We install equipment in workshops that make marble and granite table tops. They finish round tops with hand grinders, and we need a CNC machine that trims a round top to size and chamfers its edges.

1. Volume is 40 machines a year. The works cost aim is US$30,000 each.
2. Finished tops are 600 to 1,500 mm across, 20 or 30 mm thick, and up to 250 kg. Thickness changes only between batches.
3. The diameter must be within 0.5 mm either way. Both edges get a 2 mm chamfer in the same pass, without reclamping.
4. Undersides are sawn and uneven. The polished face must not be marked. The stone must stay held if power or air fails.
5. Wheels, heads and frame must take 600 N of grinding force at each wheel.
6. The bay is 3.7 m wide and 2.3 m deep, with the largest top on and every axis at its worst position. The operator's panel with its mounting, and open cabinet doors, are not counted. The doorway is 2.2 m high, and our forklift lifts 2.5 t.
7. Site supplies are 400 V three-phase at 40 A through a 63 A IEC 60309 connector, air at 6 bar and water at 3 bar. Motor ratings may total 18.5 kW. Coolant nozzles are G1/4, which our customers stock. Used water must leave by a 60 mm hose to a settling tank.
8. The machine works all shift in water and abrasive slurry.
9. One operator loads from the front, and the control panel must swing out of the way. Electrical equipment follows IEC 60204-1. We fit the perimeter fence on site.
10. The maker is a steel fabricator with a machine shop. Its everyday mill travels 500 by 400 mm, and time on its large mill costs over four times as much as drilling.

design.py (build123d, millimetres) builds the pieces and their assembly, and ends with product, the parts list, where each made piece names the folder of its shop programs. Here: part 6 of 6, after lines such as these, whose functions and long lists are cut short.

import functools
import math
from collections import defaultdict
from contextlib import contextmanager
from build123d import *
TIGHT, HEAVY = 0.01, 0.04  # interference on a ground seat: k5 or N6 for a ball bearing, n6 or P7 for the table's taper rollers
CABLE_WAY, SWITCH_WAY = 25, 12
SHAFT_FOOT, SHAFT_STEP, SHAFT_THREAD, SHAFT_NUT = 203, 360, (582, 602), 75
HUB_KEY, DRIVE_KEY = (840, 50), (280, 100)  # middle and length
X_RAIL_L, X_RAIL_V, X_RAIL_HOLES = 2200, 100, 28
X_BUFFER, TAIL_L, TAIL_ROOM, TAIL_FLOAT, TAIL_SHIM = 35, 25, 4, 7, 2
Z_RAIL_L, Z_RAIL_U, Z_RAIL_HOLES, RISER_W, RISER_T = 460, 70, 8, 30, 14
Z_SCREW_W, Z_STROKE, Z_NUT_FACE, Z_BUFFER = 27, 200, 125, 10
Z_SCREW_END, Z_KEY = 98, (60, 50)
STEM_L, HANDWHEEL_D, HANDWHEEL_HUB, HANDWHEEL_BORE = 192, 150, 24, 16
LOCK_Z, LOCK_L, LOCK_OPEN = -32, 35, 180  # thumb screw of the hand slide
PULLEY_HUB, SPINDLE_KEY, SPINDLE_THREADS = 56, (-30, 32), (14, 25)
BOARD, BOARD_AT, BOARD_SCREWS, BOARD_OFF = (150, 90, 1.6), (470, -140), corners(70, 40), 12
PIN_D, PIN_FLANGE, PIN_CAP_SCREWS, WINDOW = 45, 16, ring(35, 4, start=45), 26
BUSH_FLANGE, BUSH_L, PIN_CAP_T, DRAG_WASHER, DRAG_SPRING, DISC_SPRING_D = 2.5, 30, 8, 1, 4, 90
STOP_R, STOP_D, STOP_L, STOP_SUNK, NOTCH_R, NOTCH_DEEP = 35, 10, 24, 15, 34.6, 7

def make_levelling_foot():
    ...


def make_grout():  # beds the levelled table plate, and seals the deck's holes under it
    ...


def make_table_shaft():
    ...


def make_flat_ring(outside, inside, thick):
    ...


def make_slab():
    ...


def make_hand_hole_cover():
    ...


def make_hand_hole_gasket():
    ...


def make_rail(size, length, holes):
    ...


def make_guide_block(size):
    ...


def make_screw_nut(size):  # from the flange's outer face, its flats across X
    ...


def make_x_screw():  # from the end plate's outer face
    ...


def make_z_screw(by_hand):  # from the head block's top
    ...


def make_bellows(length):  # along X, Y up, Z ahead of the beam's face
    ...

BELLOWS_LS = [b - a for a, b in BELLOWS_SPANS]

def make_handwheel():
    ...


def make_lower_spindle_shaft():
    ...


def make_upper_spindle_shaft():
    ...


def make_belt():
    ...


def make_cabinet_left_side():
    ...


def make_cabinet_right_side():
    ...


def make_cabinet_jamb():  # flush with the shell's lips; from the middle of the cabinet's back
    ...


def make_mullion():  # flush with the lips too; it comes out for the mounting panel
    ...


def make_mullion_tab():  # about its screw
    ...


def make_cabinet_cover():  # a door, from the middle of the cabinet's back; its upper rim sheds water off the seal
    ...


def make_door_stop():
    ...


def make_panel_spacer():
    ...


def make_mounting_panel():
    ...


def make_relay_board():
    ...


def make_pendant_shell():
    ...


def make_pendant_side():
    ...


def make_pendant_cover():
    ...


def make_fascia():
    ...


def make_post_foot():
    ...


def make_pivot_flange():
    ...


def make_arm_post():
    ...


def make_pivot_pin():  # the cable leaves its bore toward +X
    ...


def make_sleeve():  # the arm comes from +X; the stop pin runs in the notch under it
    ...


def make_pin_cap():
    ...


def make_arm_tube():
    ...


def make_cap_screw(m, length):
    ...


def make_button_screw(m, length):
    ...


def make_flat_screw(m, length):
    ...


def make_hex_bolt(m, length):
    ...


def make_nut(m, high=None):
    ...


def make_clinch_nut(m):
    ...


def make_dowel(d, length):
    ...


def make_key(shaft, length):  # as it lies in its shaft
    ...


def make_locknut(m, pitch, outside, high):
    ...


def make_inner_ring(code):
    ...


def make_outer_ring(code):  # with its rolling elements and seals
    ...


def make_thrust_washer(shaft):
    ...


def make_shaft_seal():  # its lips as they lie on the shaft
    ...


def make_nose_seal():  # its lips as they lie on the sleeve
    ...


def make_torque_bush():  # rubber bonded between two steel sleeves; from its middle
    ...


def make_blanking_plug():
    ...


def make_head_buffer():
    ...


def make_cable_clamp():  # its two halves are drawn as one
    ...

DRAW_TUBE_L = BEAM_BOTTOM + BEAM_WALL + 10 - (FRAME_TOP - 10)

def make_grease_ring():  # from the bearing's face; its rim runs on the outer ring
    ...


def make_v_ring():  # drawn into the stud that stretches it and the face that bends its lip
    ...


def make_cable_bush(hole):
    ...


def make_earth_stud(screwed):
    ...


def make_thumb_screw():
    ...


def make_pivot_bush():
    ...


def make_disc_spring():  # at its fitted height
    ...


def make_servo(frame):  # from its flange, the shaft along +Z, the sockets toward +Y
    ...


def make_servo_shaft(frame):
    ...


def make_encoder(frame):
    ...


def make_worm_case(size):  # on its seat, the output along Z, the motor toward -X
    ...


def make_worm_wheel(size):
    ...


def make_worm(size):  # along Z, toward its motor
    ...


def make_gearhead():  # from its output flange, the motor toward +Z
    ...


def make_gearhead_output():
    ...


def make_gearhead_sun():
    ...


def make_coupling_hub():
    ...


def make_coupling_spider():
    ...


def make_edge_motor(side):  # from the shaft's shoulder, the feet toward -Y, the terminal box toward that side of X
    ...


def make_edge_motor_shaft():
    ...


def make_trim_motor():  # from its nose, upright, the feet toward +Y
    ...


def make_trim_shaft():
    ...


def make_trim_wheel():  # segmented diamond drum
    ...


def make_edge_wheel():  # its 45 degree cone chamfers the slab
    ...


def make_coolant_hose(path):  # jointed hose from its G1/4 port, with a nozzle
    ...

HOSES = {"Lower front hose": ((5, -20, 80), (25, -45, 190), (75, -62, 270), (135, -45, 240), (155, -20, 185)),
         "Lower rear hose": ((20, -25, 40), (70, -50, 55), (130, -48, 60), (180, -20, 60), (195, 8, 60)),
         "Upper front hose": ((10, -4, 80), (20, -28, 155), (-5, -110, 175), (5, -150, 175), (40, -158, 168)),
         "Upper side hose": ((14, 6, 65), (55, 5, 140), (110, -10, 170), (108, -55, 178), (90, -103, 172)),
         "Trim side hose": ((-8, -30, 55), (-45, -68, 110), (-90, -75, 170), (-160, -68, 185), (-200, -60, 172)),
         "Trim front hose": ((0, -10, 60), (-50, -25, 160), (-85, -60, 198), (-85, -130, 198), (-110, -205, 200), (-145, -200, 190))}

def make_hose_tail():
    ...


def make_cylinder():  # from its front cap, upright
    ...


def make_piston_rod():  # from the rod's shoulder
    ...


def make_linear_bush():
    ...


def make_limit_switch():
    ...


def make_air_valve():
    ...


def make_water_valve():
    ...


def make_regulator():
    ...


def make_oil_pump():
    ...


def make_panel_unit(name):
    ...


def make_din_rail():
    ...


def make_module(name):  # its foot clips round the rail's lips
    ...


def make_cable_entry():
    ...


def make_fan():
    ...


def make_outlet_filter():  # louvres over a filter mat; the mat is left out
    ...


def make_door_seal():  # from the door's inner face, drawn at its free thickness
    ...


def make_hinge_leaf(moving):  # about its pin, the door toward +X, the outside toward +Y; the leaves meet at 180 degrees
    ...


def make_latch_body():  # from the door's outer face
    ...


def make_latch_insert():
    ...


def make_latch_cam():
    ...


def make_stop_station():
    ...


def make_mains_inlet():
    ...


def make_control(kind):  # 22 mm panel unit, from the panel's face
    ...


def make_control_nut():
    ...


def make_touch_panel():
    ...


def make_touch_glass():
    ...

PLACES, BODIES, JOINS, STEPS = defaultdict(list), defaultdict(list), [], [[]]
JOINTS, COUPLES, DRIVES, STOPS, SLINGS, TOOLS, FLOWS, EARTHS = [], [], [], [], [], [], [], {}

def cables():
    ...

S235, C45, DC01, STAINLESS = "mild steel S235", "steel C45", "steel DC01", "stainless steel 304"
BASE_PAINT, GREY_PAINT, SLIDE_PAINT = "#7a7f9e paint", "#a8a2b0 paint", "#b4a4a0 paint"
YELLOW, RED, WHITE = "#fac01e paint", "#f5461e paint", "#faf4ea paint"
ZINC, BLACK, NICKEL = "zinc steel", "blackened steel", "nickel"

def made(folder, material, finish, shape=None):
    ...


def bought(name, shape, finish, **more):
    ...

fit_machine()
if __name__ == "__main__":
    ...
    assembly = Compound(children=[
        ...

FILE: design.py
        *[place * make_cabinet_left_side() for place in PLACES["Cabinet left side"]],  # Cabinet left side
        *[place * make_cabinet_right_side() for place in PLACES["Cabinet right side"]],  # Cabinet right side
        *[place * make_panel_spacer() for place in PLACES["Panel spacer"]],  # Panel spacer
        *[place * make_cabinet_jamb() for place in PLACES["Cabinet jamb"]],  # Cabinet jamb
        *[place * make_earth_stud(False) for place in PLACES["Welded earth stud"]],  # Welded earth stud
        *[place * make_clinch_nut(5) for place in PLACES["Clinch nut M5"]],  # Clinch nut M5
        *[place * make_cable_entry() for place in PLACES["Cable entry"]],  # Cable entry
        *[place * make_cap_screw(4, 16) for place in PLACES["Cap screw M4x16"]],  # Cap screw M4x16
        *[place * make_nut(4) for place in PLACES["Nut M4"]],  # Nut M4
        *[place * make_hex_bolt(10, 20) for place in PLACES["Hex bolt M10x20"]],  # Hex bolt M10x20
        *[place * make_nut(10) for place in PLACES["Nut M10"]],  # Nut M10
        *[place * make_mounting_panel() for place in PLACES["Mounting panel"]],  # Mounting panel
        *[place * make_flat_ring(4.2, 3, BOARD_OFF) for place in PLACES["Standoff"]],  # Standoff
        *[place * make_panel_unit("Servo drive") for place in PLACES["Servo drive"]],  # Servo drive
        *[place * make_button_screw(5, 8) for place in PLACES["Button screw M5x8"]],  # Button screw M5x8
        *[place * make_panel_unit("Inverter") for place in PLACES["Inverter"]],  # Inverter
        *[place * make_panel_unit("Mains filter") for place in PLACES["Mains filter"]],  # Mains filter
        *[place * make_panel_unit("Braking resistor") for place in PLACES["Braking resistor"]],  # Braking resistor
        *[place * make_din_rail() for place in PLACES["DIN rail"]],  # DIN rail
        *[place * make_button_screw(5, 6) for place in PLACES["Button screw M5x6"]],  # Button screw M5x6
        *[place * make_module("Main breaker") for place in PLACES["Main breaker"]],  # Main breaker
        *[place * make_module("Control breaker") for place in PLACES["Control breaker"]],  # Control breaker
        *[place * make_module("Main contactor") for place in PLACES["Main contactor"]],  # Main contactor
        *[place * make_module("Drive breaker") for place in PLACES["Drive breaker"]],  # Drive breaker
        *[place * make_module("Motor starter") for place in PLACES["Motor starter"]],  # Motor starter
        *[place * make_module("Power supply") for place in PLACES["Power supply"]],  # Power supply
        *[place * make_module("Safety relay") for place in PLACES["Safety relay"]],  # Safety relay
        *[place * make_module("Motion controller") for place in PLACES["Motion controller"]],  # Motion controller
        *[place * make_module("Thermistor relay") for place in PLACES["Thermistor relay"]],  # Thermistor relay
        *[place * make_module("Terminal strip") for place in PLACES["Terminal strip"]],  # Terminal strip
        *[place * make_relay_board() for place in PLACES["Relay board"]],  # Relay board
        *[place * make_cap_screw(3, 6) for place in PLACES["Cap screw M3x6"]],  # Cap screw M3x6
        *[place * make_cap_screw(8, 16) for place in PLACES["Cap screw M8x16"]],  # Cap screw M8x16
        *[place * make_control("isolator") for place in PLACES["Isolator"]],  # Isolator
        *[place * make_control_nut() for place in PLACES["Control nut"]],  # Control nut
        *[place * make_fan() for place in PLACES["Fan"]],  # Fan
        *[place * make_button_screw(4, 10) for place in PLACES["Button screw M4x10"]],  # Button screw M4x10
        *[place * make_mains_inlet() for place in PLACES["Mains inlet"]],  # Mains inlet
        *[place * make_outlet_filter() for place in PLACES["Outlet filter"]],  # Outlet filter
        *[place * make_door_seal() for place in PLACES["Door seal"]],  # Door seal
        *[place * make_latch_body() for place in PLACES["Latch body"]],  # Latch body
        *[place * make_latch_insert() for place in PLACES["Latch insert"]],  # Latch insert
        *[place * make_latch_cam() for place in PLACES["Latch cam"]],  # Latch cam
        *[place * make_hinge_leaf(False) for place in PLACES["Hinge fixed leaf"]],  # Hinge fixed leaf
        *[place * make_hinge_leaf(True) for place in PLACES["Hinge moving leaf"]],  # Hinge moving leaf
        *[place * make_stop_station() for place in PLACES["Stop station"]],  # Stop station
        *[place * make_cabinet_cover() for place in PLACES["Cabinet cover"]],  # Cabinet cover
        *[place * make_mullion() for place in PLACES["Mullion"]],  # Mullion
        *[place * make_mullion_tab() for place in PLACES["Mullion tab"]],  # Mullion tab
        *[place * make_door_stop() for place in PLACES["Door stop"]],  # Door stop
        *[place * make_hand_hole_gasket() for place in PLACES["Hand hole gasket"]],  # Hand hole gasket
        *[place * make_hand_hole_cover() for place in PLACES["Hand hole cover"]],  # Hand hole cover
        *[place * make_button_screw(5, 10) for place in PLACES["Button screw M5x10"]],  # Button screw M5x10
        *[place * make_post_foot() for place in PLACES["Post foot"]],  # Post foot
        *[place * make_arm_post() for place in PLACES["Arm post"]],  # Arm post
        *[place * make_pivot_flange() for place in PLACES["Pivot flange"]],  # Pivot flange
        *[place * make_pivot_pin() for place in PLACES["Pivot pin"]],  # Pivot pin
        *[place * make_flat_screw(8, 30) for place in PLACES["Flat screw M8x30"]],  # Flat screw M8x30
        *[place * make_dowel(STOP_D + TIGHT, STOP_L) for place in PLACES["Stop pin"]],  # Stop pin
        *[place * make_arm_tube() for place in PLACES["Arm tube"]],  # Arm tube
        *[place * make_sleeve() for place in PLACES["Sleeve"]],  # Sleeve
        *[place * make_pivot_bush() for place in PLACES["Pivot bush"]],  # Pivot bush
        *[place * make_flat_ring(55, PIN_D + 0.1, DRAG_WASHER) for place in PLACES["Drag washer"]],  # Drag washer
        *[place * make_flat_ring(56, PIN_D + 1, DRAG_SPRING) for place in PLACES["Drag spring"]],  # Drag spring
        *[place * make_disc_spring() for place in PLACES["Disc spring"]],  # Disc spring
        *[place * make_pin_cap() for place in PLACES["Pin cap"]],  # Pin cap
        *[place * make_flat_screw(5, 20) for place in PLACES["Flat screw M5x20"]],  # Flat screw M5x20
        *[place * make_pendant_shell() for place in PLACES["Pendant shell"]],  # Pendant shell
        *[place * make_pendant_side() for place in PLACES["Pendant side"]],  # Pendant side
        *[place * make_clinch_nut(4) for place in PLACES["Clinch nut M4"]],  # Clinch nut M4
        *[place * make_fascia() for place in PLACES["Fascia"]],  # Fascia
        *[place * make_touch_panel() for place in PLACES["Touch panel"]],  # Touch panel
        *[place * make_touch_glass() for place in PLACES["Touch glass"]],  # Touch glass
        *[place * make_control("stop") for place in PLACES["Stop button"]],  # Stop button
        *[place * make_control("joystick") for place in PLACES["Joystick"]],  # Joystick
        *[place * make_control("meter") for place in PLACES["Load meter"]],  # Load meter
        *[place * make_control("selector") for place in PLACES["Selector"]],  # Selector
        *[place * make_control("button") for place in PLACES["Green button"]],  # Green button
        *[place * make_control("button") for place in PLACES["Red button"]],  # Red button
        *[place * make_control("button") for place in PLACES["White button"]],  # White button
        *[place * make_control("button") for place in PLACES["Grey button"]],  # Grey button
        *[place * make_pendant_cover() for place in PLACES["Pendant cover"]],  # Pendant cover
        *[place * make_slab() for place in PLACES["Slab"]],  # Slab
    ])

    product = {
        "name": "CNC stone disc trimming and edge machine",
        "yearly": 40,
        "pieces": {
            "Foot plate": made("foot_plate", S235, BASE_PAINT),
            "Leg": made("leg", S235, BASE_PAINT),
            "Foot gusset": made("foot_gusset", S235, BASE_PAINT),
            "Long rail": made("long_rail", S235, BASE_PAINT),
            "Cross rail": made("cross_rail", S235, BASE_PAINT),
            "Deck": made("deck", S235, BASE_PAINT),
            "Drain stub": made("drain_stub", S235, BASE_PAINT),
            "Cage post": made("cage_post", S235, BASE_PAINT),
            "Cage floor": made("cage_floor", S235, BASE_PAINT),
            "Column pad": made("column_pad", S235, BASE_PAINT),
            "Beam": made("beam", S235, GREY_PAINT),
            "Rail strip": made("rail_strip", S235, GREY_PAINT),
            "End flange": made("end_flange", S235, GREY_PAINT),
            "Centre pad": made("centre_pad", S235, GREY_PAINT),
            "End plate": made("end_plate", S235, GREY_PAINT),
            "Cabinet bracket": made("cabinet_bracket", S235, GREY_PAINT),
            "Left column": made("left_column", S235, GREY_PAINT),
            "Column flange": made("column_flange", S235, GREY_PAINT),
            "Right column": made("right_column", S235, GREY_PAINT),
            "End shim": made("end_shim", STAINLESS, "stainless steel"),
            "Table plate": made("table_plate", S235, GREY_PAINT),
            "Pedestal": made("pedestal", "cast iron", GREY_PAINT),
            "Torque arm": made("torque_arm", S235, ZINC),
            "Reducer washer": made("reducer_washer", S235, ZINC),
            "Table shaft": made("table_shaft", C45, "steel", make_table_shaft()),
            "Table hub": made("table_hub", S235, ZINC),
            "End disc": made("end_disc", S235, ZINC),
            "Platen": made("platen", S235, ZINC),
            "Drive housing": made("drive_housing", C45, NICKEL),
            "Tail shim": made("tail_shim", STAINLESS, "stainless steel"),
            "X nut housing": made("x_nut_housing", S235, BLACK),
            "X tail block": made("x_tail_block", S235, BLACK),
            "X bearing cap": made("x_bearing_cap", S235, BLACK),
            "Carrier": made("carrier", S235, BLACK),
            "Bracket back": made("bracket_back", S235, SLIDE_PAINT),
            "Bracket shelf": made("bracket_shelf", S235, SLIDE_PAINT),
            "Bracket web": made("bracket_web", S235, SLIDE_PAINT),
            "Yoke": made("yoke", S235, ZINC),
            "Guide rod": made("guide_rod", "hardened shaft steel", "chrome"),
            "Swivel stud": made("swivel_stud", STAINLESS, "stainless steel"),
            "Swivel housing": made("swivel_housing", STAINLESS, "stainless steel"),
            "Shaft washer": made("shaft_washer", S235, ZINC),
            "Pressure pad": made("pressure_pad", S235, ZINC),
            "Pad face": made("pad_face", "rubber NBR", "black rubber"),
            "Platen face": made("platen_face", "rubber NBR", "black rubber"),
            "Bellows frame": made("bellows_frame", DC01, "black paint"),
            "Carrier lid": made("carrier_lid", DC01, "black paint"),
            "Centre lid": made("centre_lid", DC01, "black paint"),
            "Cross plate": made("cross_plate", S235, SLIDE_PAINT),
            "Cross rib": made("cross_rib", S235, SLIDE_PAINT),
            "Cable mast": made("cable_mast", S235, WHITE),
            "Slide base": made("slide_base", S235, SLIDE_PAINT),
            "Riser": made("riser", S235, BLACK),
            "Apron": made("apron", STAINLESS, "stainless steel"),
            "Z nut housing": made("z_nut_housing", S235, BLACK),
            "Z tail block": made("z_tail_block", S235, BLACK),
            "Head block": made("head_block", S235, SLIDE_PAINT),
            "Z bearing cap": made("z_bearing_cap", S235, BLACK),
            "Switch spacer": made("switch_spacer", "aluminium 6061-T6", "aluminium"),
            "Z plate": made("z_plate", S235, SLIDE_PAINT),
            "Hand head block": made("hand_head_block", S235, SLIDE_PAINT),
            "Dust cap": made("dust_cap", "aluminium 6061-T6", "aluminium"),
            "Lower head plate": made("lower_head_plate", S235, YELLOW),
            "Head post": made("head_post", S235, YELLOW),
            "Saddle": made("saddle", S235, YELLOW),
            "Head arm": made("head_arm", S235, YELLOW),
            "Head rib": made("head_rib", S235, YELLOW),
            "Cowl": made("cowl", S235, YELLOW),
            "Stud bar": made("stud_bar", S235, ZINC),
            "Jack lug": made("jack_lug", S235, ZINC),
            "Slot cover": made("slot_cover", STAINLESS, "stainless steel"),
            "Manifold": made("manifold", "aluminium 6061-T6", "#f09a28 paint"),
            "Lower spindle tube": made("lower_spindle_tube", C45, NICKEL),
            "Lower spindle shaft": made("lower_spindle_shaft", C45, "steel", make_lower_spindle_shaft()),
            "Nose cap": made("nose_cap", STAINLESS, "stainless steel"),
            "Seal sleeve": made("seal_sleeve", "stainless steel 420", "stainless steel"),
            "Spindle pulley": made("spindle_pulley", C45, BLACK),
            "Slinger": made("slinger", STAINLESS, "stainless steel"),
            "Saddle cap": made("saddle_cap", S235, BLACK),
            "Motor pulley": made("motor_pulley", C45, BLACK),
            "Pulley washer": made("pulley_washer", S235, ZINC),
            "Guard band": made("guard_band", STAINLESS, "stainless steel"),
            "Motor cheek": made("motor_cheek", STAINLESS, "stainless steel"),
            "Spindle cheek": made("spindle_cheek", STAINLESS, "stainless steel"),
            "Upper head plate": made("upper_head_plate", S235, YELLOW),
            "Upper spindle tube": made("upper_spindle_tube", C45, NICKEL),
            "Upper spindle shaft": made("upper_spindle_shaft", C45, "steel", make_upper_spindle_shaft()),
            "Plain cheek": made("plain_cheek", STAINLESS, "stainless steel"),
            "Slotted cheek": made("slotted_cheek", STAINLESS, "stainless steel"),
            "Trim head plate": made("trim_head_plate", S235, RED),
            "Trim post": made("trim_post", S235, RED),
            "Shield": made("shield", STAINLESS, "stainless steel"),
            "Cabinet shell": made("cabinet_shell", DC01, WHITE),
            "Cabinet left side": made("cabinet_left_side", DC01, WHITE),
            "Cabinet right side": made("cabinet_right_side", DC01, WHITE),
            "Panel spacer": made("panel_spacer", S235, WHITE),
            "Cabinet jamb": made("cabinet_jamb", S235, WHITE),
            "Mounting panel": made("mounting_panel", "galvanised steel DX51D", ZINC),
            "Relay board": made("relay_board", "FR4", "green"),
            "Cabinet cover": made("cabinet_cover", DC01, WHITE),
            "Mullion": made("mullion", DC01, WHITE),
            "Mullion tab": made("mullion_tab", DC01, WHITE),
            "Door stop": made("door_stop", S235, WHITE),
            "Hand hole gasket": made("hand_hole_gasket", "rubber NBR", "black rubber"),
            "Hand hole cover": made("hand_hole_cover", DC01, GREY_PAINT),
            "Post foot": made("post_foot", S235, YELLOW),
            "Arm post": made("arm_post", S235, YELLOW),
            "Pivot flange": made("pivot_flange", S235, YELLOW),
            "Pivot pin": made("pivot_pin", "alloy steel 42CrMo4", YELLOW),
            "Arm tube": made("arm_tube", S235, YELLOW),
            "Sleeve": made("sleeve", S235, YELLOW),
            "Pin cap": made("pin_cap", S235, ZINC),
            "Pendant shell": made("pendant_shell", DC01, WHITE),
            "Pendant side": made("pendant_side", DC01, WHITE),
            "Fascia": made("fascia", DC01, "#332a2a paint"),
            "Pendant cover": made("pendant_cover", DC01, WHITE),
            "Earth stud": bought("earth stud M6 with two nuts, toothed washer and ring lug", make_earth_stud(True), ZINC, grams=12, material=S235),
            "Cable bush 25": bought("push-in rubber grommet 25 x 21", make_cable_bush(CABLE_WAY), "black rubber", grams=3, material="rubber EPDM"),
            "Cable bush 12": bought("push-in rubber grommet 12 x 8", make_cable_bush(SWITCH_WAY), "black rubber", grams=1, material="rubber EPDM"),
            "Draw tube": bought("rigid conduit EN 61386, size 25", make_flat_ring(CABLE_WAY - 0.2, CABLE_WAY - 4, DRAW_TUBE_L), "light grey plastic", grams=125, material="PVC"),
            "Levelling foot": bought("levelling foot M20 x 60, pad 80", make_levelling_foot(), ZINC, grams=390),
            "Grout": bought("epoxy machine grout, poured", make_grout(), "#605c58 plastic", grams=1900, material="epoxy"),
            "Table reducer": bought("worm reducer size 110, 80:1, adjustable backlash, hollow output 42", make_worm_case(110), "#4a5468 paint", grams=27000),
            "Table reducer wheel": bought("worm reducer size 110, 80:1, adjustable backlash, hollow output 42", make_worm_wheel(110), "bronze", grams=7000),
            "Table reducer worm": bought("worm reducer size 110, 80:1, adjustable backlash, hollow output 42", make_worm(110), "steel", grams=1000),
            "Table servo": bought("AC servo motor 130 frame IP65 400 V 1.5 kW 7.2 N m with absolute encoder", make_servo(130), "#38383c paint", grams=5320),
            "Table servo shaft": bought("AC servo motor 130 frame IP65 400 V 1.5 kW 7.2 N m with absolute encoder", make_servo_shaft(130), "steel", grams=1976),
            "Table servo encoder": bought("AC servo motor 130 frame IP65 400 V 1.5 kW 7.2 N m with absolute encoder", make_encoder(130), "black plastic", grams=304),
            "Torque bush": bought("bonded rubber bush 10x25x28 with steel sleeves", make_torque_bush(), "black rubber", grams=45),
            "Inner ring 32016": bought("taper roller bearing 32016 80x125x29", make_inner_ring("32016"), "steel", grams=444),
            "Outer ring 32016": bought("taper roller bearing 32016 80x125x29", make_outer_ring("32016"), "steel", grams=826),
            "Shaft seal": bought("double lip shaft seal 100x125x12 NBR", make_shaft_seal(), "black rubber", grams=70, material="rubber NBR"),
            "Grease ring": bought("sheet sealing ring for bearing 32016", make_grease_ring(), ZINC, grams=22),
            "Locknut KM15": bought("bearing locknut KM15 M75 x 2, self-locking", make_locknut(SHAFT_NUT, 2, 98, 13), BLACK, grams=350),
            "Key 12x8x100": bought("parallel key DIN 6885 A 12x8x100", make_key(42, DRIVE_KEY[1]), "steel"),
            "Key 20x12x50": bought("parallel key DIN 6885 A 20x12x50", make_key(70, HUB_KEY[1]), "steel"),
            "X rail": bought("linear guide size 30, rail 2200 with sealed blocks", make_rail(30, X_RAIL_L, X_RAIL_HOLES), "steel", grams=9800),
            "X block": bought("linear guide size 30, rail 2200 with sealed blocks", make_guide_block(30), "steel", grams=880),
            "Limit switch": bought("inductive proximity sensor IP67 24 V PNP, range 8, with M8 plug", make_limit_switch(), "#e0a020 plastic", grams=45),
            "X buffer": bought("urethane buffer ring 50x34x35", make_flat_ring(50, 34, X_BUFFER), "#e8e0b0 plastic", grams=45, material="TPU"),
            "X screw": bought("ball screw 32 x 10 with flanged nut, ends machined", make_x_screw(), "steel", grams=5400),
            "X nut": bought("ball screw 32 x 10 with flanged nut, ends machined", make_screw_nut(32), "steel", grams=950),
            "Inner ring 6204": bought("sealed ball bearing 6204-2RS 20x47x14", make_inner_ring("6204"), "steel", grams=37),
            "Outer ring 6204": bought("sealed ball bearing 6204-2RS 20x47x14", make_outer_ring("6204"), "steel", grams=69),
            "Inner ring 7205": bought("sealed angular contact ball bearing 7205-2RS 25x52x15, matched back to back", make_inner_ring("7205"), "steel", grams=46),
            "Outer ring 7205": bought("sealed angular contact ball bearing 7205-2RS 25x52x15, matched back to back", make_outer_ring("7205"), "steel", grams=84),
            "Locknut KM5": bought("precision locknut M25 x 1.5", make_locknut(25, 1.5, 38, 12), BLACK, grams=50),
            "Coupling hub": bought("backlash-free jaw coupling 50, clamp hubs 20", make_coupling_hub(), "aluminium", grams=95),
            "Coupling spider": bought("backlash-free jaw coupling 50, clamp hubs 20", make_coupling_spider(), "#d8402a plastic", grams=12),
            "Gearhead": bought("planetary gearbox size 80, 5:1", make_gearhead(), "aluminium", grams=1500),
            "Gearhead output": bought("planetary gearbox size 80, 5:1", make_gearhead_output(), "steel", grams=600),
            "Gearhead sun": bought("planetary gearbox size 80, 5:1", make_gearhead_sun(), "steel", grams=200),
            "Blanking plug": bought("rubber blanking plug for a 10 hole", make_blanking_plug(), "black rubber", grams=1, material="rubber EPDM"),
            "X servo": bought("AC servo motor 80 frame 400 V 750 W 2.4 N m with absolute encoder", make_servo(80), "#38383c paint", grams=2030),
            "X servo shaft": bought("AC servo motor 80 frame 400 V 750 W 2.4 N m with absolute encoder", make_servo_shaft(80), "steel", grams=754),
            "X servo encoder": bought("AC servo motor 80 frame 400 V 750 W 2.4 N m with absolute encoder", make_encoder(80), "black plastic", grams=116),
            "Cylinder": bought("pneumatic cylinder ISO 15552 100 x 300 with pilot check valve, two reed switches and a pressure switch", make_cylinder(), "aluminium", grams=4900),
            "Piston rod": bought("pneumatic cylinder ISO 15552 100 x 300 with pilot check valve, two reed switches and a pressure switch", make_piston_rod(), "chrome", grams=2100),
            "Linear bush": bought("flanged linear ball bush LMK30UU, sealed, stainless", make_linear_bush(), "steel", grams=460),
            "V-ring": bought("V-ring seal V-45A NBR", make_v_ring(), "black rubber", grams=4, material="rubber NBR"),
            "Thrust shaft washer": bought("thrust ball bearing 51205 25x47x15", make_thrust_washer(True), "steel", grams=40),
            "Thrust housing washer": bought("thrust ball bearing 51205 25x47x15", make_thrust_washer(False), "steel", grams=70),
            "Inner ring 6005": bought("sealed ball bearing 6005-2RS 25x47x12", make_inner_ring("6005"), "steel", grams=28),
            "Outer ring 6005": bought("sealed ball bearing 6005-2RS 25x47x12", make_outer_ring("6005"), "steel", grams=52),
            "Air valve": bought("5/3 air valve, spring-centred with closed centre, two solenoids 24 V 3 W, exhaust throttles", make_air_valve(), "aluminium", grams=220),

            "Left outer bellows": bought("pleated way cover 326 x 111, 30 folds, closes to 80 and opens to 760", make_bellows(BELLOWS_LS[0]), "#262222 fabric", grams=450, material="fabric"),
            "Left inner bellows": bought("pleated way cover 326 x 111, 30 folds, closes to 80 and opens to 760", make_bellows(BELLOWS_LS[1]), "#262222 fabric", grams=450, material="fabric"),
            "Right inner bellows": bought("pleated way cover 326 x 111, 30 folds, closes to 80 and opens to 760", make_bellows(BELLOWS_LS[2]), "#262222 fabric", grams=450, material="fabric"),
            "Right outer bellows": bought("pleated way cover 326 x 111, 30 folds, closes to 80 and opens to 760", make_bellows(BELLOWS_LS[3]), "#262222 fabric", grams=450, material="fabric"),
            "Cable clamp": bought("split cable clamp for seven cables", make_cable_clamp(), "light grey plastic", grams=80, material="PA6"),
            "Z rail": bought("linear guide size 25, rail 460 with sealed blocks", make_rail(25, Z_RAIL_L, Z_RAIL_HOLES), "steel", grams=1480),
            "Z block": bought("linear guide size 25, rail 460 with sealed blocks", make_guide_block(25), "steel", grams=510),
            "Z screw": bought("ball screw 25 x 5 with flanged nut, ends machined", make_z_screw(False), "steel", grams=1350),
            "Z nut": bought("ball screw 25 x 5 with flanged nut, ends machined", make_screw_nut(25), "steel", grams=370),
            "Z buffer": bought("urethane buffer ring 38x26x10", make_flat_ring(38, 26, Z_BUFFER), "#e8e0b0 plastic", grams=7, material="TPU"),
            "Inner ring 6003": bought("sealed ball bearing 6003-2RS 17x35x10", make_inner_ring("6003"), "steel", grams=14),
            "Outer ring 6003": bought("sealed ball bearing 6003-2RS 17x35x10", make_outer_ring("6003"), "steel", grams=26),
            "Inner ring 7004": bought("sealed angular contact ball bearing 7004-2RS 20x42x12, matched back to back", make_inner_ring("7004"), "steel", grams=24),
            "Outer ring 7004": bought("sealed angular contact ball bearing 7004-2RS 20x42x12, matched back to back", make_outer_ring("7004"), "steel", grams=44),
            "Locknut KM4": bought("precision locknut M20 x 1", make_locknut(20, 1, 32, 8), BLACK, grams=25),
            "Key 6x6x50": bought("parallel key DIN 6885 A 6x6x50", make_key(18, Z_KEY[1]), "steel"),
            "Z gearbox": bought("worm gearbox size 50, 5:1, hollow output bored 18, with shaft cover", make_worm_case(50), "#d4d0c8 paint", grams=2600),
            "Z gearbox wheel": bought("worm gearbox size 50, 5:1, hollow output bored 18, with shaft cover", make_worm_wheel(50), "bronze", grams=1000),
            "Z gearbox worm": bought("worm gearbox size 50, 5:1, hollow output bored 18, with shaft cover", make_worm(50), "steel", grams=600),
            "Z servo": bought("AC servo motor 130 frame 400 V 1 kW 4.8 N m with 24 V brake and absolute encoder", make_servo(130), "#e0d8d4 paint", grams=5320),
            "Z servo shaft": bought("AC servo motor 130 frame 400 V 1 kW 4.8 N m with 24 V brake and absolute encoder", make_servo_shaft(130), "steel", grams=1976),
            "Z servo encoder": bought("AC servo motor 130 frame 400 V 1 kW 4.8 N m with 24 V brake and absolute encoder", make_encoder(130), "black plastic", grams=304),
            "Lead screw": bought("lead screw Tr25 x 5 with flanged bronze nut, ends machined", make_z_screw(True), "steel", grams=1500),
            "Lead nut": bought("lead screw Tr25 x 5 with flanged bronze nut, ends machined", make_screw_nut(25), "bronze", grams=410),
            "Key 5x5x16": bought("parallel key DIN 6885 A 5x5x16", make_key(HANDWHEEL_BORE, 16), "steel"),
            "Handwheel": bought("three-spoke handwheel 150, keyed bore 16", make_handwheel(), "chrome", grams=900),
            "Thumb screw": bought("knurled thumb screw DIN 464 M8x35, brass tip", make_thumb_screw(), BLACK, grams=60),
            "Hose tail": bought("push-lock hose tail G1/4 x 12", make_hose_tail(), "brass", grams=25),
            "Head buffer": bought("rubber buffer 25 x 15 with M6 stud", make_head_buffer(), "black rubber", grams=18),
            "Inner ring 7005": bought("sealed angular contact ball bearing 7005 25x47x12, matched back to back with a light preload", make_inner_ring("7005"), "steel", grams=28),
            "Outer ring 7005": bought("sealed angular contact ball bearing 7005 25x47x12, matched back to back with a light preload", make_outer_ring("7005"), "steel", grams=52),
            "Nose seal": bought("double lip shaft seal 32x42x7 FKM", make_nose_seal(), "black rubber", grams=7, material="rubber FKM"),
            "Key 8x7x32": bought("parallel key DIN 6885 A 8x7x32", make_key(25, SPINDLE_KEY[1]), "steel"),
            "Edge wheel": bought("diamond chamfering wheel 150 x 45, bore 25", make_edge_wheel(), "#d8c8c0 paint", grams=2800),
            "Lower motor": bought("induction motor 112M IP55 400 V 4 kW 2890 rpm with thermistor, box right", make_edge_motor(1), "#74b0dc paint", grams=21000),
            "Lower motor shaft": bought("induction motor 112M IP55 400 V 4 kW 2890 rpm with thermistor, box right", make_edge_motor_shaft(), "steel", grams=8000),
            "Belt": bought("V-belt XPA 957", make_belt(), "black rubber", grams=110, material="rubber"),
            "Lower rear hose": bought("jointed coolant hose with nozzle, G1/4", make_coolant_hose(HOSES["Lower rear hose"]), "#1c5cc0 plastic", grams=60, material="acetal (POM)"),
            "Lower front hose": bought("jointed coolant hose with nozzle, G1/4", make_coolant_hose(HOSES["Lower front hose"]), "#1c5cc0 plastic", grams=60, material="acetal (POM)"),
            "Upper motor": bought("induction motor 112M IP55 400 V 4 kW 2890 rpm with thermistor, box left", make_edge_motor(-1), "#74b0dc paint", grams=21000),
            "Upper motor shaft": bought("induction motor 112M IP55 400 V 4 kW 2890 rpm with thermistor, box left", make_edge_motor_shaft(), "steel", grams=8000),
            "Upper side hose": bought("jointed coolant hose with nozzle, G1/4", make_coolant_hose(HOSES["Upper side hose"]), "#1c5cc0 plastic", grams=60, material="acetal (POM)"),
            "Upper front hose": bought("jointed coolant hose with nozzle, G1/4", make_coolant_hose(HOSES["Upper front hose"]), "#1c5cc0 plastic", grams=60, material="acetal (POM)"),
            "Trim motor": bought("stone milling spindle motor IP55 400 V 5.5 kW 6000 rpm with thermistor and labyrinth nose", make_trim_motor(), RED, grams=36000),
            "Trim motor shaft": bought("stone milling spindle motor IP55 400 V 5.5 kW 6000 rpm with thermistor and labyrinth nose", make_trim_shaft(), "steel", grams=14000),
            "Trim wheel": bought("segmented diamond drum wheel 75, G1/2", make_trim_wheel(), "#a89890 paint", grams=1600),  # it turns clockwise from above, which tightens its thread
            "Trim side hose": bought("jointed coolant hose with nozzle, G1/4", make_coolant_hose(HOSES["Trim side hose"]), "#1c5cc0 plastic", grams=60, material="acetal (POM)"),
            "Trim front hose": bought("jointed coolant hose with nozzle, G1/4", make_coolant_hose(HOSES["Trim front hose"]), "#1c5cc0 plastic", grams=60, material="acetal (POM)"),
            "Water valve": bought("water solenoid valve G1/2 24 V 8 W with flow switch", make_water_valve(), "brass", grams=600),
            "Air regulator": bought("air filter regulator 10 bar with lockable shut-off valve, gauge and pressure switch", make_regulator(), "aluminium", grams=700),
            "Oil pump": bought("oil pump with timer 24 V 12 W, 1 litre", make_oil_pump(), "#d8d0a8 plastic", grams=1800),
            "Welded earth stud": bought("flanged weld stud M6 with two nuts, toothed washer and ring lug", make_earth_stud(False), ZINC, grams=15, material=S235),
            "Cable entry": bought("split cable entry frame with 14 gripping grommets", make_cable_entry(), "dark grey plastic", grams=90),
            "Servo drive": bought("servo drive 400 V 5 A, 15 A peak, with safe torque off", make_panel_unit("Servo drive"), "#38383c paint", grams=1700),
            "Inverter": bought("inverter 400 V 5.5 kW 13 A with heat sink, fan, brake chopper and safe torque off", make_panel_unit("Inverter"), "#38383c paint", grams=3200),
            "Mains filter": bought("three-phase mains filter 400 V 42 A", make_panel_unit("Mains filter"), "aluminium", grams=1500),
            "Braking resistor": bought("braking resistor 75 ohm 200 W, 8 kW for 2 s, in a guard", make_panel_unit("Braking resistor"), "aluminium", grams=1100),
            "DIN rail": bought("mounting rail EN 60715 35 x 7.5 x 940", make_din_rail(), ZINC, grams=325),
            "Main breaker": bought("three-pole circuit breaker 400 V C40", make_module("Main breaker"), "light grey plastic", grams=360, material="PA6"),
            "Control breaker": bought("three-pole circuit breaker 400 V C6", make_module("Control breaker"), "light grey plastic", grams=340, material="PA6"),
            "Main contactor": bought("contactor 400 V 40 A with mirror contact, coil 24 V", make_module("Main contactor"), "light grey plastic", grams=900, material="PA6"),
            "Drive breaker": bought("three-pole circuit breaker 400 V C20", make_module("Drive breaker"), "light grey plastic", grams=350, material="PA6"),
            "Motor starter": bought("motor starter 400 V 4 kW with breaker, overload relay and DC injection brake, coil 24 V", make_module("Motor starter"), "light grey plastic", grams=650, material="PA6"),
            "Power supply": bought("power supply 400 V to 24 V 10 A 240 W", make_module("Power supply"), "light grey plastic", grams=1000, material="PA6"),
            "Safety relay": bought("two-channel safety relay 24 V with instant and 3 s delayed contacts", make_module("Safety relay"), "#e8c820 plastic", grams=190, material="PA6"),
            "Motion controller": bought("motion controller 24 V with real-time Ethernet, 32 inputs and 16 outputs", make_module("Motion controller"), "light grey plastic", grams=600, material="PA6"),
            "Thermistor relay": bought("two-channel thermistor relay 24 V", make_module("Thermistor relay"), "light grey plastic", grams=140, material="PA6"),
            "Terminal strip": bought("terminal strip 20 x 6 mm2 with earth terminals", make_module("Terminal strip"), "light grey plastic", grams=320, material="PA6"),
            "Isolator": bought("main switch 400 V 40 A, lockable, 22 mm fixing", make_control("isolator"), "#b03838 plastic", grams=210),
            "Control nut": bought("fixing nut M22 x 1", make_control_nut(), "black plastic", grams=3),
            "Fan": bought("filter fan 120, IP54, 24 V 6 W, with mat and finger guard", make_fan(), "light grey plastic", grams=300),
            "Mains inlet": bought("mains inlet IEC 60309 400 V 63 A 3P+N+E", make_mains_inlet(), "#c03028 plastic", grams=450),
            "Outlet filter": bought("louvred outlet filter 210, IP54, with mat and gasket", make_outlet_filter(), "light grey plastic", grams=350, material="ABS"),
            "Door seal": bought("closed-cell EPDM foam seal 12 x 6, self-adhesive", make_door_seal(), "black rubber", grams=30, material="foam"),
            "Latch body": bought("quarter-turn latch 22, IP65, grip 31", make_latch_body(), "chrome", grams=40),
            "Latch insert": bought("quarter-turn latch 22, IP65, grip 31", make_latch_insert(), "chrome", grams=30),
            "Latch cam": bought("ramped cam for a quarter-turn latch, 30 long", make_latch_cam(), ZINC, grams=18),
            "Hinge fixed leaf": bought("surface hinge 60, 180 degrees, die-cast zinc", make_hinge_leaf(False), "black paint", grams=95),
            "Hinge moving leaf": bought("surface hinge 60, 180 degrees, die-cast zinc", make_hinge_leaf(True), "black paint", grams=115),
            "Stop station": bought("emergency stop station IP65, 24 V, two break contacts", make_stop_station(), "#e8c820 plastic", grams=190),
            "Stop pin": bought("hardened dowel ISO 8734 10 m6 x 24", make_dowel(STOP_D + TIGHT, STOP_L), "steel", grams=15),
            "Pivot bush": bought("flanged plain bush 45x50x30, bronze with PTFE", make_pivot_bush(), "bronze", grams=115, material="phosphor bronze"),
            "Drag washer": bought("shim washer DIN 988 45x55x1", make_flat_ring(55, PIN_D + 0.1, DRAG_WASHER), "steel", grams=6),
            "Drag spring": bought("nested wave spring 56x46, four turns of 0.85 with four waves, 5.6 free, 2.5 kN at 4", make_flat_ring(56, PIN_D + 1, DRAG_SPRING), "steel", grams=21, material="spring steel"),  # drawn flat at its fitted height
            "Disc spring": bought("disc spring DIN 2093 C 90, 90x46x2.5, 5.7 free, 6.7 kN at 4", make_disc_spring(), "steel", grams=92, material="spring steel"),
            "Touch panel": bought("industrial touch panel 8 inch, 24 V 10 W", make_touch_panel(), "#d8d0d8 plastic", grams=750),
            "Touch glass": bought("industrial touch panel 8 inch, 24 V 10 W", make_touch_glass(), "#8884a0 plastic", grams=70),
            "Stop button": bought("emergency stop button 22 mm, 24 V, two break contacts", make_control("stop"), "#f03820 plastic", grams=60),
            "Joystick": bought("four-way jog switch 22 mm, 24 V", make_control("joystick"), "#c0c4b8 plastic", grams=80),
            "Load meter": bought("spindle load meter 22 mm, 24 V", make_control("meter"), "#b03048 plastic", grams=40),
            "Selector": bought("selector switch 22 mm, 24 V", make_control("selector"), "#b8b0b0 plastic", grams=40),
            "Green button": bought("push button 22 mm, 24 V, green", make_control("button"), "#58b870 plastic", grams=35),
            "Red button": bought("push button 22 mm, 24 V, red", make_control("button"), "#d03040 plastic", grams=35),
            "White button": bought("push button 22 mm, 24 V, white", make_control("button"), "#f4f4f0 plastic", grams=35),
            "Grey button": bought("push button 22 mm, 24 V, grey", make_control("button"), "#a0a8a4 plastic", grams=35),
            "Slab": bought("marble slab 820 x 20", make_slab(), "#f0d8d0 paint", grams=28500, material="stone", prop=True),
            "Dowel 10x30": {"bought": "ISO2338 10x30"},
            "Dowel 8x30": {"bought": "ISO2338 8x30"},
            "Dowel 8x40": {"bought": "ISO2338 8x40"},
            "Dowel 6x20": {"bought": "ISO2338 6x20"},
            "Washer M12": {"bought": "ISO7089 M12"},
            "Hex bolt M12x30": {"bought": "ISO4017 M12x30"},
            "Nut M20": {"bought": "ISO4032 M20"},
            "Cap screw M8x25": {"bought": "ISO4762 M8x25"},
            "Washer M16": {"bought": "ISO7089 M16"},
            "Set screw M12x20": {"bought": "ISO4026 M12x20"},
            "Hex bolt M16x55": {"bought": "ISO4017 M16x55"},
            "Nut M16": {"bought": "ISO4032 M16"},
            "O-ring": {"bought": "ORING 224x3"},
            "Cap screw M12x40": {"bought": "ISO4762 M12x40"},
            "Washer M10": {"bought": "ISO7089 M10"},
            "Cap screw M10x30": {"bought": "ISO4762 M10x30"},
            "Cap screw M12x30": {"bought": "ISO4762 M12x30"},
            "Hex bolt M10x45": {"bought": "ISO4017 M10x45"},
            "Flat screw M8x25": {"bought": "ISO10642 M8x25"},
            "Flat screw M12x35": {"bought": "ISO10642 M12x35"},
            "Cap screw M8x30": {"bought": "ISO4762 M8x30"},
            "Cap screw M4x30": {"bought": "ISO4762 M4x30"},
            "Cap screw M6x80": {"bought": "ISO4762 M6x80"},
            "Cap screw M8x60": {"bought": "ISO4762 M8x60"},
            "Cap screw M4x12": {"bought": "ISO4762 M4x12"},
            "Cap screw M6x20": {"bought": "ISO4762 M6x20"},
            "Cap screw M16x45": {"bought": "ISO4762 M16x45"},
            "Cap screw M10x35": {"bought": "ISO4762 M10x35"},
            "Cap screw M10x40": {"bought": "ISO4762 M10x40"},
            "Cap screw M6x14": {"bought": "ISO4762 M6x14"},
            "Cap screw M8x20": {"bought": "ISO4762 M8x20"},
            "Button screw M5x12": {"bought": "ISO7380 M5x12"},
            "Flat screw M12x45": {"bought": "ISO10642 M12x45"},
            "Flat screw M10x45": {"bought": "ISO10642 M10x45"},
            "Cap screw M5x35": {"bought": "ISO4762 M5x35"},
            "Cap screw M6x40": {"bought": "ISO4762 M6x40"},
            "Cap screw M8x90": {"bought": "ISO4762 M8x90"},
            "Cap screw M6x50": {"bought": "ISO4762 M6x50"},
            "Cap screw M4x45": {"bought": "ISO4762 M4x45"},
            "Cap screw M12x100": {"bought": "ISO4762 M12x100"},
            "Hex bolt M10x55": {"bought": "ISO4017 M10x55"},
            "Hex bolt M10x60": {"bought": "ISO4017 M10x60"},
            "Cap screw M4x35": {"bought": "ISO4762 M4x35"},
            "Flat screw M3x16": {"bought": "ISO10642 M3x16"},
            "Cap screw M5x40": {"bought": "ISO4762 M5x40"},
            "Washer M20": {"bought": "ISO7089 M20"},
            "Wheel nut": {"bought": "ISO4032 M20x1.5"},
            "Cap screw M10x150": {"bought": "ISO4762 M10x150"},
            "Cap screw M10x25": {"bought": "ISO4762 M10x25"},
            "Hex bolt M10x30": {"bought": "ISO4017 M10x30"},
            "Cap screw M12x70": {"bought": "ISO4762 M12x70"},
            "Cap screw M6x12": {"bought": "ISO4762 M6x12"},
            "Clinch nut M5": {"bought": "CLINCH M5"},
            "Cap screw M4x16": {"bought": "ISO4762 M4x16"},
            "Nut M4": {"bought": "ISO4032 M4"},
            "Hex bolt M10x20": {"bought": "ISO4017 M10x20"},
            "Nut M10": {"bought": "ISO4032 M10"},
            "Standoff": {"bought": "STANDOFF M3x12"},
            "Button screw M5x8": {"bought": "ISO7380 M5x8"},
            "Button screw M5x6": {"bought": "ISO7380 M5x6"},
            "Cap screw M3x6": {"bought": "ISO4762 M3x6"},
            "Cap screw M8x16": {"bought": "ISO4762 M8x16"},
            "Button screw M4x10": {"bought": "ISO7380 M4x10"},
            "Button screw M5x10": {"bought": "ISO7380 M5x10"},
            "Flat screw M8x30": {"bought": "ISO10642 M8x30"},
            "Flat screw M5x20": {"bought": "ISO10642 M5x20"},
            "Clinch nut M4": {"bought": "CLINCH M4"},
        },
        "bodies": BODIES,
        "joins": JOINS,
        "joints": JOINTS,
        "couples": COUPLES,
        "stops": STOPS,
        "slings": SLINGS,
        "drives": DRIVES,
        "tools": TOOLS,
        "cables": cables(),
        "order": STEPS[0],
        # Each pair is screwed together and set true on the bench, and its dowel holes are drilled and reamed through both;
        # it is then numbered as a set, parted for coating, and goes together again on its dowels
        "tolerances": {"together": [["Carrier", "Cross plate"], ["Carrier", "Slide base"], ["Riser", "Cross plate"], ["Riser", "Slide base"],
                                    ["Head block", "Cross plate"], ["Hand head block", "Slide base"]]},
        "carries": [{"on": ["Platen-1"], "newtons": 6900}],  # a slab of 250 kg and the hold-down
        "show": [
            {"move": {"z3 lock": LOCK_OPEN}, "seconds": 0.2},
            {"move": {"hold-down": 170, "x1": -220, "x2": 130, "z2": 60, "z1": -50, "z3": 50, "arm": -20}, "seconds": 1},  # clear for loading
            {"move": {"hold-down": 0, "z3": 0, "z2": 0}, "seconds": 0.8},  # clamp the slab
            {"move": {"z3 lock": 0, "x2": -159, "trim spindle": -720}, "seconds": 0.7},
            {"move": {"table": 360, "pad": 360, "trim spindle": -3600}, "seconds": 1.3, "steady": True},  # trim the rim
            {"move": {"x2": 0, "x1": 30, "z2": -12, "lower spindle": 720, "upper spindle": 720}, "seconds": 0.8},
            {"move": {"z1": -20, "z2": -40, "lower spindle": 1440, "upper spindle": 1440}, "seconds": 0.5},  # both wheels close on the rim
            {"move": {"table": 720, "pad": 720, "lower spindle": 4320, "upper spindle": 4320}, "seconds": 1.5, "steady": True},  # chamfer both edges
        ],
        "spec": {"grams": 2000000, "volts": 400, "watts": 18500, "flows": FLOWS,
                 "loads": [{"on": tool["on"], "newtons": 600, "way": [0, 1, 0], "at": tool["at"]} for tool in TOOLS[1:]],  # grinding forces
                 "mates": [["Manifold-1", "G1/4"]]},
    }
